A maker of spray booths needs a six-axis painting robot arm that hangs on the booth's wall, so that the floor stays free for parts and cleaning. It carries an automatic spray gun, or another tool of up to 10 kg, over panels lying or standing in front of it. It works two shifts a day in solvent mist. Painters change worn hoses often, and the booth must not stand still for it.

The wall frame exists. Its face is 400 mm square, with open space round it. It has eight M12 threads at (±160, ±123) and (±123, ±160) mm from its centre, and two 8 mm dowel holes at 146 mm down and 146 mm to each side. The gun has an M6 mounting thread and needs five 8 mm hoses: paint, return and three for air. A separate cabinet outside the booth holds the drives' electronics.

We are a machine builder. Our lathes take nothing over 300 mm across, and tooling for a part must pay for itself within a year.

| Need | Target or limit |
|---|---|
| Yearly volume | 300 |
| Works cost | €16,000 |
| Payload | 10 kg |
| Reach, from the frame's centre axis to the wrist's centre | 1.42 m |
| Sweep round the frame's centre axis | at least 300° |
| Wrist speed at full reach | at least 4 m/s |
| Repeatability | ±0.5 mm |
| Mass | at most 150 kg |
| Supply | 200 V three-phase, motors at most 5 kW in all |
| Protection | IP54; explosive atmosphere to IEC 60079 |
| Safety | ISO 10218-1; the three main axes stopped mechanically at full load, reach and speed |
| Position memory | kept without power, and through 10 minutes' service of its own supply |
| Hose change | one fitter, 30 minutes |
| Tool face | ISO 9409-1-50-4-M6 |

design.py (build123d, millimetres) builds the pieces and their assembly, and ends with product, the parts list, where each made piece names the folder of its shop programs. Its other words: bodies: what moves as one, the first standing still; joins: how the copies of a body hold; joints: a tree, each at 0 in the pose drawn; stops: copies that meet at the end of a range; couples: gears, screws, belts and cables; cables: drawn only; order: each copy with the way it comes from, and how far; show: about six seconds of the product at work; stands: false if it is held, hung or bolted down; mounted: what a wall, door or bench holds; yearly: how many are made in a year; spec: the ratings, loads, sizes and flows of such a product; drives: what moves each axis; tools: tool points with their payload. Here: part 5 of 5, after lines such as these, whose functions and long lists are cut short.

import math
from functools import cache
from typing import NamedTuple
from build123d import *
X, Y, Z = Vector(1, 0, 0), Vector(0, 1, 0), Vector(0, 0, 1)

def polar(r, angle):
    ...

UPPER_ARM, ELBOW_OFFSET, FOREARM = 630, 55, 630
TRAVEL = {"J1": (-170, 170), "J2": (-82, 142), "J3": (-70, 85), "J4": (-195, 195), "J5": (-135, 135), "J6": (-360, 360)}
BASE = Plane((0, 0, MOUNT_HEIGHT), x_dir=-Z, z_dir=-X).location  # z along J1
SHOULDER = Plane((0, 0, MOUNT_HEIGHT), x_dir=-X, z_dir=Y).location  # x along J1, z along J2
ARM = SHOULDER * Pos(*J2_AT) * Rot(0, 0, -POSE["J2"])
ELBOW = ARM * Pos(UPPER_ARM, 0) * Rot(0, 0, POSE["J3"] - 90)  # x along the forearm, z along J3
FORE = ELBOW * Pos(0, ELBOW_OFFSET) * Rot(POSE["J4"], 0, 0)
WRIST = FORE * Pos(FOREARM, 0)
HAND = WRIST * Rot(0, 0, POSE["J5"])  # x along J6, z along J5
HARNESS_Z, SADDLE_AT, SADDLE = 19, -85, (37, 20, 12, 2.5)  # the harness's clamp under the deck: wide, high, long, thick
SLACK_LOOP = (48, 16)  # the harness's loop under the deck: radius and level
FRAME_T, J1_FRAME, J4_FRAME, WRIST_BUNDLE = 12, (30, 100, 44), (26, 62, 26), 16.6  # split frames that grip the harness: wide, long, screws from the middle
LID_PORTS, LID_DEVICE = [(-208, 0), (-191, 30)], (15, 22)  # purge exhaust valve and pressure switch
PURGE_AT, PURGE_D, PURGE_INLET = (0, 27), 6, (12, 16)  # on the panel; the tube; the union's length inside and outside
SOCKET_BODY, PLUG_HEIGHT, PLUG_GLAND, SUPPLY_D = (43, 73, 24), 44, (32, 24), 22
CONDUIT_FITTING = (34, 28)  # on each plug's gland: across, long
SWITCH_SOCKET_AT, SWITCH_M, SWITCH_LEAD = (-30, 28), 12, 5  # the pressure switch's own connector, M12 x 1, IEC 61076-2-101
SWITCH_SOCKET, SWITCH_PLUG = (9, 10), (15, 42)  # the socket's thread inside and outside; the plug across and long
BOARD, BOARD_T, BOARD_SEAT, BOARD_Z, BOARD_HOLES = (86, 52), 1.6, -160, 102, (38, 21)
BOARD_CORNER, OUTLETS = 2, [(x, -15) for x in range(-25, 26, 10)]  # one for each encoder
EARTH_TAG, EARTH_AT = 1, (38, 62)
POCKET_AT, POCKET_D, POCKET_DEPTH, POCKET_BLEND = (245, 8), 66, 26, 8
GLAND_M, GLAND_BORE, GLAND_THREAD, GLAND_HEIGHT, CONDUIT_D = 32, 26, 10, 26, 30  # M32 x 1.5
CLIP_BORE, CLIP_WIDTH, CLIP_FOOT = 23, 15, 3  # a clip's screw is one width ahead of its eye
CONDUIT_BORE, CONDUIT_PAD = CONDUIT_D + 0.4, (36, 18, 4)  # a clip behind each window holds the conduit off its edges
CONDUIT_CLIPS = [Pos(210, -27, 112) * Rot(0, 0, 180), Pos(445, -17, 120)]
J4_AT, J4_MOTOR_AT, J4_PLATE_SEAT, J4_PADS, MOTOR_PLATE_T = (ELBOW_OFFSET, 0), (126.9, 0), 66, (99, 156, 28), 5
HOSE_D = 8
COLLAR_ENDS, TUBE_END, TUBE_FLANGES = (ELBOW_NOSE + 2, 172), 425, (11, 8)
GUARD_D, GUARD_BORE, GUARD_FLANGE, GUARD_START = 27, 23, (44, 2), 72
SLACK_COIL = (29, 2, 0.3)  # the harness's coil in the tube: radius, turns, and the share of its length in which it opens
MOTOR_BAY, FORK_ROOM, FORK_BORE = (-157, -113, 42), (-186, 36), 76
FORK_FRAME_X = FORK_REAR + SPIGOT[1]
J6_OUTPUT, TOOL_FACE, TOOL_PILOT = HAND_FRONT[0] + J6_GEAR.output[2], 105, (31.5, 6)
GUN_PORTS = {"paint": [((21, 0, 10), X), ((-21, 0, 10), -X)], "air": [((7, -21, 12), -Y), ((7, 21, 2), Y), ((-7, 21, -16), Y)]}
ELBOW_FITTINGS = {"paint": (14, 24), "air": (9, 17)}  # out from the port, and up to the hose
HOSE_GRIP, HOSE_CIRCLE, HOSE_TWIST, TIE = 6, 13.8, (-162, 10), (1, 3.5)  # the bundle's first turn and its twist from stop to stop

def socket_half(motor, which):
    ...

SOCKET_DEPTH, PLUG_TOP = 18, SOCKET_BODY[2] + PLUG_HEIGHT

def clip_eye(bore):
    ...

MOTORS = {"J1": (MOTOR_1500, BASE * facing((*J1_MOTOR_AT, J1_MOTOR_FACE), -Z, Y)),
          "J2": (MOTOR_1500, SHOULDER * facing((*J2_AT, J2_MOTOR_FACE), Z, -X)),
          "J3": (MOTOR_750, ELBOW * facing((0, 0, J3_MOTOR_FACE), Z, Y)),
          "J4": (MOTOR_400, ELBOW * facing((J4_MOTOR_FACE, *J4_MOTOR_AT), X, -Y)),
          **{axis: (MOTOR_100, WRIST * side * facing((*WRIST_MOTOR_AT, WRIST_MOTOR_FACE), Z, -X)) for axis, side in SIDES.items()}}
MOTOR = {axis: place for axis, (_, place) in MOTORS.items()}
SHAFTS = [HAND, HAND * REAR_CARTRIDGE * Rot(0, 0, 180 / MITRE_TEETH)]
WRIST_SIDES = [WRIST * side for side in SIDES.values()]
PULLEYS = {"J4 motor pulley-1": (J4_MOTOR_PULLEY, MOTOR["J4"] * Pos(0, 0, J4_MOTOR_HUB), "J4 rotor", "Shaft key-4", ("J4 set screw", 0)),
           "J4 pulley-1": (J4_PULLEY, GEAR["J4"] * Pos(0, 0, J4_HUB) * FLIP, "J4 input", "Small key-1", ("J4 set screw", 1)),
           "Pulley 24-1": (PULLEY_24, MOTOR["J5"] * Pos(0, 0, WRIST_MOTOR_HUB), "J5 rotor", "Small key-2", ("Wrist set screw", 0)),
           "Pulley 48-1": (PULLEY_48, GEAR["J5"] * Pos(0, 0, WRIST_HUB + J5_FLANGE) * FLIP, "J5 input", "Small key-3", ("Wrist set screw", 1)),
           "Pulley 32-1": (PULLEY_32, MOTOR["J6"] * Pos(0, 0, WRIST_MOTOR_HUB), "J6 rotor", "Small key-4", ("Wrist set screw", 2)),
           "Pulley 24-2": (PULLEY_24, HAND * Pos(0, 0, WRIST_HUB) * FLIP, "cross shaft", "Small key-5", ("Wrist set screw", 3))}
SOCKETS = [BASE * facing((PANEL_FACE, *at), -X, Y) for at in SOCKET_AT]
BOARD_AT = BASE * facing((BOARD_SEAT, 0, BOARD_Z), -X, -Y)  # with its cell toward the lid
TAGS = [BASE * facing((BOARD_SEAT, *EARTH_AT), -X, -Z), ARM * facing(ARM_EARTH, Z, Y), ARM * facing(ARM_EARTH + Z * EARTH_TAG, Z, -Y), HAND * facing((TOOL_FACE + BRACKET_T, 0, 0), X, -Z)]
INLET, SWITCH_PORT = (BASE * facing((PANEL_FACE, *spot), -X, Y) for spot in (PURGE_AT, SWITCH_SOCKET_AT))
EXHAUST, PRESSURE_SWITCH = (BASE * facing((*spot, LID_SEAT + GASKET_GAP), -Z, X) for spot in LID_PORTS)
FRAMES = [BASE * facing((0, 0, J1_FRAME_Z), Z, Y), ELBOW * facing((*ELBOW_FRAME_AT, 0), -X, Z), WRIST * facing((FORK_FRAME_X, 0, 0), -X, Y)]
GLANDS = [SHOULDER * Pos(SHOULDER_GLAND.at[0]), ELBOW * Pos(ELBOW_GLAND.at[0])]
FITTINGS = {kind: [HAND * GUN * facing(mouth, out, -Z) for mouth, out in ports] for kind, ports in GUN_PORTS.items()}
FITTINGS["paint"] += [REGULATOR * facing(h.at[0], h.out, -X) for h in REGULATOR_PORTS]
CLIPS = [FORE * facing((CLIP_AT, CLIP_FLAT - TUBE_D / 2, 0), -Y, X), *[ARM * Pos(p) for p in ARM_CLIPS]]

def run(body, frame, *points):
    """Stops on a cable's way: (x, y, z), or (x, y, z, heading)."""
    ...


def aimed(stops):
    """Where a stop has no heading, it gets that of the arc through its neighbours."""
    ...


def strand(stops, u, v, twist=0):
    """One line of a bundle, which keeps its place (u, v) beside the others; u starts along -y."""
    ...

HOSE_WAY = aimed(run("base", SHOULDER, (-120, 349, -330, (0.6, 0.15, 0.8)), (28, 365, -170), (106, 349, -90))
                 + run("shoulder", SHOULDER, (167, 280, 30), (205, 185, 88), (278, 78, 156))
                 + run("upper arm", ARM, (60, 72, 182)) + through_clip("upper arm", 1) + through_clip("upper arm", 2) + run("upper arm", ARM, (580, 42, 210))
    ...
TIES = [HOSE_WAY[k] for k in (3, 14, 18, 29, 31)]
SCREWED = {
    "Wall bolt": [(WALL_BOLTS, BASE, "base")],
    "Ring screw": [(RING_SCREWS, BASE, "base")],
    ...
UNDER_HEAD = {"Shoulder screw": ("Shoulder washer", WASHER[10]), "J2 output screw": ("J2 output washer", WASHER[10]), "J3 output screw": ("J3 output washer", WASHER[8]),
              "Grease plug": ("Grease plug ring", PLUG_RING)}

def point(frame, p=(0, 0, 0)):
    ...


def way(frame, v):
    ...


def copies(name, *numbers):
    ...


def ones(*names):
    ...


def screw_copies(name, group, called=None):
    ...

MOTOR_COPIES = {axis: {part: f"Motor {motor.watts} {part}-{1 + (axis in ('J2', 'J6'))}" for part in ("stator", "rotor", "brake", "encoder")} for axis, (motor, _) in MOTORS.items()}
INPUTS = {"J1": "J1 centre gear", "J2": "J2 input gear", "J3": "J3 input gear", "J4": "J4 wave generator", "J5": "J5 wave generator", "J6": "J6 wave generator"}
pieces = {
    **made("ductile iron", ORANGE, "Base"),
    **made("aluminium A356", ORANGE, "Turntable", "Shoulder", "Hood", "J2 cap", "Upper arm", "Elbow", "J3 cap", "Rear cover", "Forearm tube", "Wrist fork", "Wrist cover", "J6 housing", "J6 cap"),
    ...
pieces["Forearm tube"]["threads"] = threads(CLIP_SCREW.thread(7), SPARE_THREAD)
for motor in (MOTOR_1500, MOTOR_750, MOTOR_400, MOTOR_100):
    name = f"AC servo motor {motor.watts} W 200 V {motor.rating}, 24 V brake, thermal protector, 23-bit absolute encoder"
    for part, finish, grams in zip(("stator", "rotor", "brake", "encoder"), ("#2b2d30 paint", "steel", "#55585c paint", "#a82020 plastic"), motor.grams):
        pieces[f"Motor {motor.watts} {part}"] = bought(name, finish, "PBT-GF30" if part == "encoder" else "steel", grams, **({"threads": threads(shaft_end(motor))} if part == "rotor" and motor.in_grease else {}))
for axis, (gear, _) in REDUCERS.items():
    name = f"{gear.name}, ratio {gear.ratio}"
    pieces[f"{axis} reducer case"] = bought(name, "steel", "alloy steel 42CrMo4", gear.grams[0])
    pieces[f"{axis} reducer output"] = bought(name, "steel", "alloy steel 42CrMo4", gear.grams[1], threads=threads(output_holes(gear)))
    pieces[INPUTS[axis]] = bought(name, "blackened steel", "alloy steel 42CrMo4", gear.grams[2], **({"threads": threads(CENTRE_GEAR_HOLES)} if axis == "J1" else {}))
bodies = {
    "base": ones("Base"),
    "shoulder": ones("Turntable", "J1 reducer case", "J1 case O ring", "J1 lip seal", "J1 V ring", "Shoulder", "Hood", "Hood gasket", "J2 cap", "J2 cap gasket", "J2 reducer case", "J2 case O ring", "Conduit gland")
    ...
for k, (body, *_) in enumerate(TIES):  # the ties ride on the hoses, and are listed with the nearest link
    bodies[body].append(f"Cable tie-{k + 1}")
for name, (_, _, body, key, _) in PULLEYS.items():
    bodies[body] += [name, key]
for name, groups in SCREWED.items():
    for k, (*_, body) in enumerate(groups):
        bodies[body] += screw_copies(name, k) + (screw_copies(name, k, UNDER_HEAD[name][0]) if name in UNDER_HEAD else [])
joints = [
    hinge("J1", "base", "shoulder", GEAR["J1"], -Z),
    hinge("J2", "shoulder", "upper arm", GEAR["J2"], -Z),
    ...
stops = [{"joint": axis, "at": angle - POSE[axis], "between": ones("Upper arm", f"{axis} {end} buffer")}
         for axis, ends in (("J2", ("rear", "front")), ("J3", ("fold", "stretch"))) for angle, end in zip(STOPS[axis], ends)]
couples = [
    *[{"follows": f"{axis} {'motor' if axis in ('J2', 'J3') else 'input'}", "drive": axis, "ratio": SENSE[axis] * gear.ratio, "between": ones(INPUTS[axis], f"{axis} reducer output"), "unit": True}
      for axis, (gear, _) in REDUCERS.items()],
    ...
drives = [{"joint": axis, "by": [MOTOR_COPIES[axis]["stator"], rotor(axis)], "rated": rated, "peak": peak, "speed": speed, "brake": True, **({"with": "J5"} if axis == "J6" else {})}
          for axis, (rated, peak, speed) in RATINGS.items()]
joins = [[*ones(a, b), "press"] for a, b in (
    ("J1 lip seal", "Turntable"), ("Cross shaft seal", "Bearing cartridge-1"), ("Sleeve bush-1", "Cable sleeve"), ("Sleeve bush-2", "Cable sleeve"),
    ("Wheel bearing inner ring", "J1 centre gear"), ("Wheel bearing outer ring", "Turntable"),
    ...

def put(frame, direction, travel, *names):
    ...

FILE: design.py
def fasten(name, group=0, travel=60):
    s, frame, _ = SCREWED[name][group]
    return put(frame, s.out, s.length + travel, *screw_copies(name, group))


def on_washers(name, group=0, travel=60):
    s, frame, _ = SCREWED[name][group]
    return [put(frame, s.out, travel, *screw_copies(name, group, UNDER_HEAD[name][0])), fasten(name, group, travel)]


def swung_in(name):
    """Screws that lie in a row with another flange: each comes from the side, and then goes straight in."""
    s, frame, _ = SCREWED[name][0]
    return [{"put": [copy], "path": [way(frame, s.out * (s.length + 10)), way(frame, Vector(p.X, p.Y).normalized() * 200)]} for copy, p in zip(screw_copies(name, 0), s.at)]


def first(*names):
    return {"put": ones(*names)}


def stretched(name):
    return {"put": ones(name), "in_place": "wound"}


def built(name, frame, direction, travel, *steps):
    """A group that is built on the bench, and then put in."""
    return [{"group": name, "steps": list(steps)}, put(frame, direction, travel, f"@{name}")]


def whole_motor(axis):
    return first(*MOTOR_COPIES[axis].values())


def keyed_motor(axis, o_ring, number):
    return [whole_motor(axis), put(MOTOR[axis], Z, 50, o_ring), put(MOTOR[axis], X, 70, f"Shaft key-{number}")]


def pulley_on(name, direction):
    _, place, _, key, screw = PULLEYS[name]
    return [put(place, X, 20, key), put(place, direction, 60, name), fasten(*screw)]


def cartridge(k, shaft, *seal):
    """The shaft takes one bearing on the bench, and goes in with it. Through a seal it comes from the dry side, under a fitting sleeve that keeps its keyseats off the lip."""
    # Each bearing is pressed by a flat sleeve on both rings; for the second, a stepped anvil backs both shaft and cartridge, so that no force passes the balls
    frame, rings = SHAFTS[k], [(f"Shaft bearing outer ring-{2 * k + n}", f"Shaft bearing inner ring-{2 * k + n}") for n in (1, 2)]
    side, (on_bench, second) = (Z, rings[::-1]) if seal else (-Z, rings)
    return built(f"cartridge {k + 1}", frame, Z, 200, first(f"Bearing cartridge-{k + 1}"), stretched(f"Cartridge O ring-{k + 1}"), *[put(frame, -Z, 30, name) for name in seal],
                 *built(f"shaft {k + 1}", frame, side, 150, first(shaft), put(frame, Z, 40, *on_bench)), put(frame, -side, 30, *second),
                 put(frame, -X, 50, f"E clip-{2 * k + 1}", f"E clip-{2 * k + 2}"), put(frame, -Z, 120, f"Mitre shim-{k + 1}"), put(frame, X, 40, f"Small key-{k + 6}"),
                 put(frame, -Z, 120, f"Mitre gear-{k + 1}"), fasten("Mitre set screw", k)) + [fasten("Cartridge screw", k)]


def wrist_motor(k, axis, pulley):
    return built(f"{axis} motor", MOTOR[axis], Z, 150, whole_motor(axis), put(MOTOR[axis], Z, 50, f"Wrist motor plate-{k + 1}"), fasten("Wrist motor screw", k, 110),
                 *pulley_on(pulley, Z)) + [fasten("Wrist plate screw", k)]


def cable_frame(k, name, travel):
    return [put(FRAMES[k], Z, travel, name), fasten("Cable frame screw", k, travel)]


def cover(frame, direction, travel, gasket_name, name, screw, group=0):
    return [put(frame, direction, travel, gasket_name), put(frame, direction, travel, name), fasten(screw, group)]


def buffers_on(screw, *names):
    return [step for k, name in enumerate(names) for step in (put(SCREWED[screw][k][1], Z, 40, name), fasten(screw, k))]


def reducer(axis):
    return [f"{axis} reducer case", f"{axis} reducer output"] + [INPUTS[axis]] * (axis not in ("J2", "J3", "J6"))


# The harness is pulled through as the links go on, and plugged before the covers close; the gears get their grease then too.
order = [
    first("Base"),
    put(BASE, Z, 160, "Base ring-1", "Base ring-2"), fasten("Ring screw", 0, 150),
    put(BASE, Z, 120, "Cable sleeve"),
    *built("turntable", BASE, Z, 160,
           first("Turntable"),
           *built("J1 reducer", BASE, -Z, 80, first(*reducer("J1")), stretched("J1 case O ring"), put(BASE, -Z, 20, "J1 carrier O ring"), put(BASE, Z, 30, "J1 wheel"), fasten("Wheel screw"),
                  put(BASE, Z, 30, "Wheel bearing outer ring", "Wheel bearing inner ring")),
           fasten("J1 case screw"), stretched("J1 V ring"),
           *built("dog", BASE, -Z, 100, first("Stop dog"), put(BASE, Z, 40, "Stop buffer"), fasten("Buffer screw")), fasten("Dog screw")),
    fasten("J1 carrier screw"), put(BASE, Z, 50, "J1 lip seal"), put(BASE, Z, 30, "Shoulder dowel-1", "Shoulder dowel-2"),
    put(BASE, Z, 70, "Sleeve bush-1"), put(BASE, -Z, 90, "Sleeve bush-2"), *cable_frame(0, "J1 cable frame", 30), *on_washers("Grease plug", 0),
    put(SHOULDER, X, 60, "Shoulder"), *on_washers("Shoulder screw", 0, 320), put(SHOULDER, Z, 70, "Conduit gland-1"),
    *built("J1 motor", BASE, Z, 340, *keyed_motor("J1", "Large motor O ring-1", 1), put(MOTOR["J1"], Z, 40, "J1 pinion"), put(MOTOR["J1"], Z, 20, "Pinion washer"), fasten("Pinion screw")),
    fasten("Large motor screw", 0, 310),
    *built("J2 reducer", SHOULDER, Z, 170, first(*reducer("J2")), stretched("J2 case O ring"), put(SHOULDER, Z, 20, "Output O ring-1")), fasten("J2 case screw", 0, 110),
    *on_washers("Grease plug", 1, 200),
    *built("J2 motor", SHOULDER, -Z, 280, *keyed_motor("J2", "Large motor O ring-2", 2), put(MOTOR["J2"], Z, 40, "J2 input gear"), fasten("Input gear screw", 0)),
    fasten("Large motor screw", 1, 190),
    *buffers_on("J2 buffer screw", "J2 rear buffer", "J2 front buffer"),
    put(ARM, Z, 120, "Upper arm"), *on_washers("J2 output screw"), *on_washers("Grease plug", 2),
    *[step for k, place in enumerate(CONDUIT_CLIPS) for step in ({"put": [f"Conduit clip-{k + 1}"], "path": [way(ARM * place, X * 25), way(ARM, Z * 80)]}, fasten("Conduit clip screw", k, 70))],
    *built("elbow", ELBOW, -Z, 320,
           first("Elbow"), *buffers_on("J3 buffer screw", "J3 fold buffer", "J3 stretch buffer"),
           *built("J4 reducer", ELBOW, X, 100, first(*reducer("J4")), *pulley_on("J4 pulley-1", Z)), fasten("J4 case screw"),
           *built("J4 motor", ELBOW, -X, 200, whole_motor("J4"), put(ELBOW, X, 50, "J4 motor plate"), fasten("J4 motor screw", 0, 120), *pulley_on("J4 motor pulley-1", Z)),
           stretched("J4 belt"), fasten("J4 plate screw", 0, 150),
           *built("J3 reducer", ELBOW, Z, 70, first(*reducer("J3")), stretched("J3 case O ring"), put(ELBOW, Z, 20, "Output O ring-2")), fasten("J3 case screw"),
           *on_washers("Grease plug", 4, 130),
           *built("J3 motor", ELBOW, -Z, 210, *keyed_motor("J3", "J3 motor O ring", 3), put(MOTOR["J3"], Z, 40, "J3 input gear"), fasten("Input gear screw", 1)),
           fasten("J3 motor screw", 0, 130), put(ELBOW, Z, 70, "Conduit gland-2"),
           put(FORE, X, 120, "Cable guard"), put(FORE, X, 60, "Collar"), fasten("Collar screw"), put(FORE, X, 30, "Tube dowel-1"), put(FORE, X, 60, "Forearm tube"), *swung_in("Tube rear screw")),
    *on_washers("J3 output screw"), *on_washers("Grease plug", 3),

    *built("wrist", WRIST, X, 60,
           first("Wrist fork"), put(WRIST, -X, 30, "Tube dowel-2"), *built("J6 housing", WRIST, X, 140, first("J6 housing"), *on_washers("Grease plug", 5), *on_washers("Grease plug", 6)),
           *built("J5 reducer", WRIST, -Z, 60, first(*reducer("J5")), put(WRIST, Z, 20, "Output O ring-3")), fasten("J5 case screw"), fasten("J5 output screw", 0, 90),
           *cartridge(0, "Cross shaft", "Cross shaft seal"), put(WRIST, Z, 50, "J5 bearing outer ring", "J5 bearing inner ring"), put(WRIST, Z, 20, *copies("Keeper washer", 1, 2, 3)), fasten("Keeper screw"),
           *cartridge(1, "J6 input shaft"), *cover(HAND, -X, 40, "J6 cap gasket", "J6 cap", "J6 cap screw"),
           put(HAND, X, 40, "J6 wave generator"), fasten("Generator screw"),
           *built("J6 reducer", HAND, X, 60, first(*reducer("J6")), put(HAND, -X, 20, "J6 case O ring")), fasten("J6 case screw"),
           put(HAND, X, 30, "Tool flange"), fasten("Flange screw"), put(HAND, X, 30, "Tool dowel"),
           *wrist_motor(0, "J5", "Pulley 24-1"), *pulley_on("Pulley 48-1", -Z), stretched("J5 belt"),
           *wrist_motor(1, "J6", "Pulley 32-1"), *pulley_on("Pulley 24-2", -Z), stretched("J6 belt"), *cable_frame(2, "J4 cable frame-2", 30)),
    *swung_in("Tube front screw"), fasten("Tube plug"),
    *[step for k, side in enumerate(WRIST_SIDES) for step in (*cover(side, Z, 60, f"Wrist gasket-{k + 1}", f"Wrist cover-{k + 1}", "Wrist cover screw", k),
                                                              *cover(side, Z, 20, f"Oval gasket-{k + 1}", f"Oval plate-{k + 1}", "Oval screw", k))],
    *cable_frame(1, "J4 cable frame-1", 130), *cover(ELBOW, -X, 60, "Rear gasket", "Rear cover", "Rear cover screw"),
    *cover(ELBOW, -Z, 80, "J3 cap gasket", "J3 cap", "J3 cap screw"),
    *cover(SHOULDER, -Z, 90, "J2 cap gasket", "J2 cap", "J2 cap screw"),
    put(SHOULDER, X, 170, *copies("Hood stop washer", 1, 2, 3, 4)), *cover(SHOULDER, X, 170, "Hood gasket", "Hood", "Hood screw"),
    put(BASE, -X, 100, "Earth tag"), fasten("Earth screw", 0, 90), put(BASE, -X, 100, "Battery board"), fasten("Board screw", 0, 90),
    *cover(BASE, -X, 40, "Panel gasket", "Connector panel", "Panel screw"),
    put(BASE, -X, 50, "Connector socket-1", "Connector socket-2"), fasten("Socket screw"), put(BASE, -X, 40, *copies("Coding pin", 1, 2, 3, 4)),
    put(INLET, Z, 50, "Purge inlet"), put(SWITCH_PORT, Z, 50, "Ex ia socket"),
    put(BASE, Z, 50, "Lid gasket"), *built("lid", BASE, Z, 60, first("Box lid"), put(BASE, -Z, 20, "Purge exhaust valve", "Purge pressure switch")), fasten("Lid screw"),
    put(BASE, -Z, 60, "Harness clamp"), fasten("Harness clamp screw"),
    *cover(BASE, -Z, 30, "Base gasket", "Base cover", "Base cover screw"), *swung_in("Wall bolt"),
    *[step for k in (1, 2) for step in built(f"plug {k}", BASE, -X, 60, first(f"Connector plug-{k}", f"Plug gland-{k}", f"Conduit fitting-{k}", *copies("Plug latch", 2 * k - 1, 2 * k)),
                                             put(BASE, X, 40, *copies("Coding pin", 2 * k + 3, 2 * k + 4)))],
    put(SWITCH_PORT, Z, 40, "Ex ia plug"),
    put(HAND, X, 30, "Gun bracket"), fasten("Bracket screw"), put(HAND, X, 20, "Earth tag-4"), fasten("Earth screw", 2),
    put(ARM, Z, 20, "Earth tag-2"), put(ARM, Z, 20, "Earth tag-3"), fasten("Earth screw", 1),
    *built("gun", HAND, Z, 100, first("Gun body", "Gun needle knob", "Gun air cap"),
           *[put(FITTINGS[kind][k], Z, 30, f"{kind.title()} elbow-{k + 1}") for kind, ports in GUN_PORTS.items() for k in range(len(ports))]), fasten("Gun screw"),
    put(ELBOW, Y, 20, *copies("Spacer", 1, 2, 3)), fasten("Spare screw"),
    put(ELBOW, Y, 30, "Regulator strap"), fasten("Strap screw"), put(ELBOW, Z, 60, "Paint regulator"), fasten("Regulator screw"),
    *[put(FITTINGS["paint"][k], Z, 30, f"Paint elbow-{k + 1}") for k in (2, 3)],
    *[step for k, clip in enumerate(CLIPS) for step in (put(clip, Z, 30, f"Hose clip-{k + 1}"), fasten("Clip screw", k, 20))],
    {"put": copies("Cable tie", *range(1, len(TIES) + 1)), "in_place": "tied"},
]


def cable(d, finish, stops):
    return {"d": d, "finish": finish, "through": [[body, [round(v, 2) for v in p], [round(v, 4) for v in t]] for body, p, t in aimed(stops)]}


def through_frame(body, k, inward=True):
    return run(body, FRAMES[k], *[(0, 0, z, -Z if inward else Z) for z in (FRAME_T, 0)][::1 if inward else -1])


def slack_loop():
    """Under the deck: a quarter turn one way, and three quarters back to J1."""
    r, z = SLACK_LOOP
    x = 0.75 * r
    return run("base", BASE, (x - 2 * r, 0, z + 1, X), (x - r, r, z, Y), (x, 2 * r, z, X), (x + r, r, z, -Y), (x, 0, z, -X))


def slack_coil(count=16):
    """In the forearm tube: it eases out from J4 and back again."""
    (r, turns, ramp), start, end = SLACK_COIL, COLLAR_ENDS[1], FOREARM + FORK_FRAME_X - FRAME_T

    def spot(t):
        out = math.sin(math.pi / 2 * min(1, t / ramp, (1 - t) / ramp)) ** 2
        return Vector(start + (end - start) * t, *polar(r * out, 360 * turns * (t - math.sin(math.tau * t) / 16)))

    return run("forearm", FORE, *[(*spot(k / count), spot(k / count + 0.001) - spot(k / count - 0.001)) for k in range(1, count)])


# The harness's centre line: box, cellar, J1 sleeve, shoulder, outside conduit and upper arm, elbow, J4 guard, tube.
# It is gripped on both sides of J1 and of J4. Its cables bear 360 degrees of twist a metre; loop and coil give them 0.49 m at J1 and 0.55 m at J4.
THROUGH_BASE = aimed(run("base", BASE, (-158, 0, 47, (0.75, 0, -0.6)), (-132, 0, 30), (SADDLE_AT - 6, 0, HARNESS_Z, X)) + slack_loop() + run("base", BASE, (0, 0, 52, Z))
                     + through_frame("shoulder", 0, False))
IN_CLIPS = [(x + way * CLIP_WIDTH / 2, y, z + clip_eye(CONDUIT_BORE), X) for x, y, z in (place.position for place in CONDUIT_CLIPS) for way in (-1, 1)]
CONDUIT = aimed(run("shoulder", GLANDS[0], (0, 0, GLAND_HEIGHT, Z)) + run("shoulder", SHOULDER, (246, -52, 234), (282, -168, 254))
                + run("upper arm", SHOULDER, (375, -224, 238), (470, -200, 214))
                + run("upper arm", ARM, (146, -30, 160, (0.66, 0, -0.75)), *IN_CLIPS, (506, -16, 168, (0.66, 0, 0.75)), (560, -14, 232), (640, -26, 258))
                + run("elbow", GLANDS[1], (0, 0, 78, (0.03, 0.03, -1)), (0, 0, GLAND_HEIGHT, -Z)))
TO_ELBOW = THROUGH_BASE + run("shoulder", SHOULDER, (*POCKET_AT, 62, Z)) + CONDUIT + run("elbow", GLANDS[1], (0, 0, -GLAND_THREAD, -Z))
TO_WRIST = (TO_ELBOW + run("elbow", ELBOW, (-20, 76, 14)) + through_frame("elbow", 1) + run("elbow", ELBOW, (GUARD_START, *J4_AT, X))
            + run("forearm", FORE, (COLLAR_ENDS[1], 0, 0, X)) + slack_coil() + through_frame("forearm", 2))


def into_socket(axis, which, body, heading):
    """The stop at which a cable enters a motor's power (0) or encoder (1) socket, along the motor's own axes."""
    motor = MOTORS[axis][0]
    face = motor.sockets[which]
    spot = face if heading == -X else face - X * motor.socket / 2 - heading * socket_half(motor, which)
    return run(body, MOTOR[axis], (*spot, heading))


# Each motor's power and encoder cable: across, place in the bundle, and its own last stops. The keyed plug at its end isn't drawn
HARNESS = {
    "J1": (THROUGH_BASE, (8, (-14.5, 4.5), run("shoulder", SHOULDER, (226, 22, -48)) + into_socket("J1", 0, "shoulder", -Y)),
           (5, (-14.5, -4.5), run("shoulder", SHOULDER, (290, 22, -48)) + into_socket("J1", 1, "shoulder", -Y))),
    "J2": (THROUGH_BASE, (8, (14.5, 4.5), run("shoulder", SHOULDER, (235, -60, -5), (285, -145, -55)) + into_socket("J2", 0, "shoulder", -X)),
           (5, (14.5, -4.5), run("shoulder", SHOULDER, (245, -40, 0), (290, -98, -85), (310, -114, -132)) + into_socket("J2", 1, "shoulder", Y))),
    "J3": (TO_ELBOW, (6, (-8.4, 0), run("elbow", ELBOW, (-20, 80, 2)) + into_socket("J3", 0, "elbow", -X)),
           (5, (0, 7.5), run("elbow", ELBOW, (-24, 66, -10)) + into_socket("J3", 1, "elbow", -Z))),
    "J4": (TO_ELBOW, (6, (8.4, 0), run("elbow", ELBOW, (-32, 87, 22)) + into_socket("J4", 0, "elbow", Z)),
           (5, (0, -7.5), into_socket("J4", 1, "elbow", Y))),
    "J5": (TO_WRIST, (5, (-4, -4), into_socket("J5", 0, "forearm", -X)), (5, (-4, 4), into_socket("J5", 1, "forearm", -X))),
    "J6": (TO_WRIST, (5, (4, 4), into_socket("J6", 0, "forearm", -X)), (5, (4, -4), into_socket("J6", 1, "forearm", -X))),
}


def pin(socket, u, v):
    return run("base", SOCKETS[socket], (u, v, -SOCKET_DEPTH, -Z))


def out_of_plug(socket):
    return run("base", SOCKETS[socket], *[(0, 0, PLUG_TOP + z, Z) for z in (8, PLUG_GLAND[1] + CONDUIT_FITTING[1])])


def hose_end(kind, k, body, outward=False):
    out, up = ELBOW_FITTINGS[kind]
    return run(body, FITTINGS[kind][k], *[(x, 0, out, X if outward else -X) for x in (up - HOSE_GRIP, up + 12)][::1 if outward else -1])


def hose(place):
    return strand(HOSE_WAY, *polar(HOSE_CIRCLE / 2, HOSE_TWIST[0] + 72 * place), HOSE_TWIST[1])


def on_tag(body, k, outward=False):
    return run(body, TAGS[k], (0, 14, EARTH_TAG + 1.5, Y if outward else -Y))


CLEAR, RED, BLUE, EARTH, BLUE_LEAD = "#e6dfe4 plastic", "#f0452c plastic", "#3c62d4 plastic", "#9ac030 rubber", "#3c62d4 rubber"

# Supply, all from the controller's cabinet, which has the main switch, the breakers and each drive's overload trip, through the two coded base connectors:
# - 200 V three-phase from six servo drives, by the power connector and one cable to each motor: J1 and J2 8.4 A (25 A peak, 1.5 mm2), J3 4.7 A (14 A, 0.75 mm2),
#   J4 2.8 A (8.5 A, 0.75 mm2), J5 and J6 1 A (3 A, 0.3 mm2). Of its 42 contacts of 10 A, a phase has three for J1 and J2, two for J3 and one for the others, 33 in all.
# - 24 V, 2.8 A from six brake relays, by the other nine contacts (six and three returns) and a pair in each power cable; the brakes close without current.
# - Earth ends on the base's earth screw, and each power cable's earth core bonds a motor and the link that it is bolted to. A lead from the cabinet's earth bar runs in
#   the middle of the hoses to the upper arm, and on to the gun's bracket. The hand holds nothing electric, and drains through its preloaded bearings to both sides.
# - 5 V, 0.9 A from the drives' feedback inputs, by the signal connector and one screened cable to each absolute encoder, with its RS-485 pair.
# - 3.6 V, 0.3 mA from the battery board, by six leads to the signal connector, and on by a pair in each encoder cable: it keeps the count of turns with the power off.
#   A diode bars charging, and 100 ohms limit the current into 0.47 F, which keep the count for a quarter of an hour while the cell is changed through the box's lid.
#   After the capacitor each outlet has 1000 ohms of its own: they hold a short in any lead to 3.6 mA, and the other five encoders keep 2.9 V.
# - Purge (Ex p, IEC 60079-2): clean air from the cabinet's valve enters at the panel, runs in the middle of the harness to the wrist, and returns past all six
#   motors to the exhaust valve in the box's lid. The pressure switch beside it reports by two intrinsically safe pairs, which have a blue lead and an M12 connector
#   of their own, to a barrier in the cabinet. The cabinet switches on 200, 24 and 5 V only after 3 minutes at 100 l/min and over 20 mbar, about ten changes of air;
#   it then holds 5 mbar, and cuts all three under 1 mbar.
# - Stop: the buttons on cabinet and pendant and the booth's door switch take the torque off all drives on two channels, drop the brake relays and vent the gun's pilot air.
# Outside hoses: paint through the regulator to the gun, and its return (clear); atomising and fan air (red); pilot air (blue).
# They, the earth lead, the purge hose, the switch's lead and the two supply conduits are cut off where they leave for the booth's pump, valves and cabinet
cables = [
    *[cable(d, ("#e07020 rubber", "#3a8a4a rubber")[which], pin(which, (k % 2 - 0.5) * 10, k // 2 * 9 - 22) + strand(aimed(shared), *place) + own)
      for k, (shared, *pair) in enumerate(HARNESS.values()) for which, (d, place, own) in enumerate(pair)],
    *[cable(2, "red rubber", run("base", BOARD_AT, (*spot, BOARD_T, Z)) + run("base", SOCKETS[1], (-spot[0] / 2, 14, -SOCKET_DEPTH, Z))) for spot in OUTLETS],
    cable(3, EARTH, pin(0, -13, 0) + run("base", TAGS[0], (-6, 32, 18)) + on_tag("base", 0)),
    cable(3, EARTH, HOSE_WAY[:9] + on_tag("upper arm", 1)),
    cable(3, EARTH, on_tag("upper arm", 2, True) + HOSE_WAY[9:31] + run("tool", WRIST, (-52, 124, 18)) + on_tag("tool", 3)),
    cable(4, BLUE_LEAD, run("base", PRESSURE_SWITCH, (0, 0, LID_DEVICE[1], Z)) + run("base", BASE, (-184, 10, 88), (-190, -26, 64), (-196, -38, 40))
          + run("base", SWITCH_PORT, (0, 0, -SWITCH_SOCKET[0], Z))),
    cable(SWITCH_LEAD, BLUE_LEAD, run("base", SWITCH_PORT, *[(0, 0, z, Z) for z in (SWITCH_PLUG[1], 60)])
          + run("base", SHOULDER, (0, 378, 10), (-74, 378, -100), (-116, 336, -330, (-0.2, -0.2, -1)))),
    cable(PURGE_D, "black plastic", run("base", INLET, *[(0, 0, z, Z) for z in (PURGE_INLET[1] - HOSE_GRIP, 60)]) + run("base", SHOULDER, (6, 384, -30), (-62, 366, -120), (-104, 324, -330, (-0.2, -0.2, -1)))),
    cable(PURGE_D, "black plastic", run("base", INLET, (0, 0, HOSE_GRIP - PURGE_INLET[0], -Z)) + run("base", BASE, (-175, 0, 34, X)) + TO_WRIST[1:] + run("forearm", WRIST, (FORK_ROOM[0] + 10, 0, 0, X))),
    cable(CONDUIT_D, "black plastic", CONDUIT),
    cable(SUPPLY_D, "black plastic", out_of_plug(0) + run("base", SHOULDER, (48, 420, -106), (-9, 335, -230), (-39, 292, -380, (-0.2, -0.2, -1)))),
    cable(SUPPLY_D, "black plastic", out_of_plug(1) + run("base", SHOULDER, (28, 420, -26), (-72, 348, -130), (-116, 305, -330, (-0.2, -0.2, -1)))),
    cable(HOSE_D, CLEAR, hose(0)[:13] + run("elbow", ELBOW, (-74, 138, 104), (-72, 192, 72), (-48, 227, 42)) + hose_end("paint", 3, "elbow")),
    cable(HOSE_D, CLEAR, hose_end("paint", 2, "elbow", True) + run("elbow", ELBOW, (-43, 242, -64), (-33, 263, -90), (8, 280, -88)) + hose(0)[17:] + hose_end("paint", 0, "tool")),
    cable(HOSE_D, BLUE, hose(1)[:-1] + run("tool", WRIST, (-86, 216, 18)) + hose_end("air", 2, "tool")),
    cable(HOSE_D, CLEAR, hose(2)[:-2] + run("tool", WRIST, (-80, 193, 10), (-40, 193, -2)) + hose_end("paint", 1, "tool")),
    cable(HOSE_D, RED, hose(3) + hose_end("air", 1, "tool")),
    cable(HOSE_D, RED, hose(4) + hose_end("air", 0, "tool")),
]

SHOW = [(36, -5, 4, 0, -8, -40, 0.7, False), (2, -17, -3, 0, -10, 0, 0.6, True), (-32, -8, 4, 0, -22, 41, 0.6, True),
        (-32, -9, 26, 0, -43, 38, 0.5, False), (2, -17, 20, 0, -33, -3, 0.6, True), (35, -7, 26, 0, -33, -43, 0.6, True),
        (0, -30, 70, -25, -136, 180, 1.2, False), (0, -30, 70, 25, -136, 180, 0.7, True), (0, -20, 16, 0, 0, 0, 1, False), (0, 0, 0, 0, 0, 0, 0.5, False)]

product = {
    "name": "Wall-mounted six-axis painting robot",
    "yearly": 300,
    "pieces": pieces,
    "bodies": bodies,
    "joins": joins,
    "joints": joints,
    "stops": stops,
    "couples": couples,
    "drives": drives,
    "tools": [{"on": "Tool flange-1", "at": point(HAND, (TOOL_FACE, 0, 0)), "payload_kg": 10}],
    "cables": cables,
    "order": order,
    "show": [{"move": dict(zip(TRAVEL, angles)), "seconds": seconds, "steady": spraying} for *angles, seconds, spraying in SHOW],
    "stands": False,
    "mounted": ["Base-1", *screw_copies("Wall bolt", 0)],
    "spec": {"grams": 130000,
             "volts": 200, "watts": 4350, "ip": 54, "mates": [["Tool flange-1", "PCD 50"]]},
}
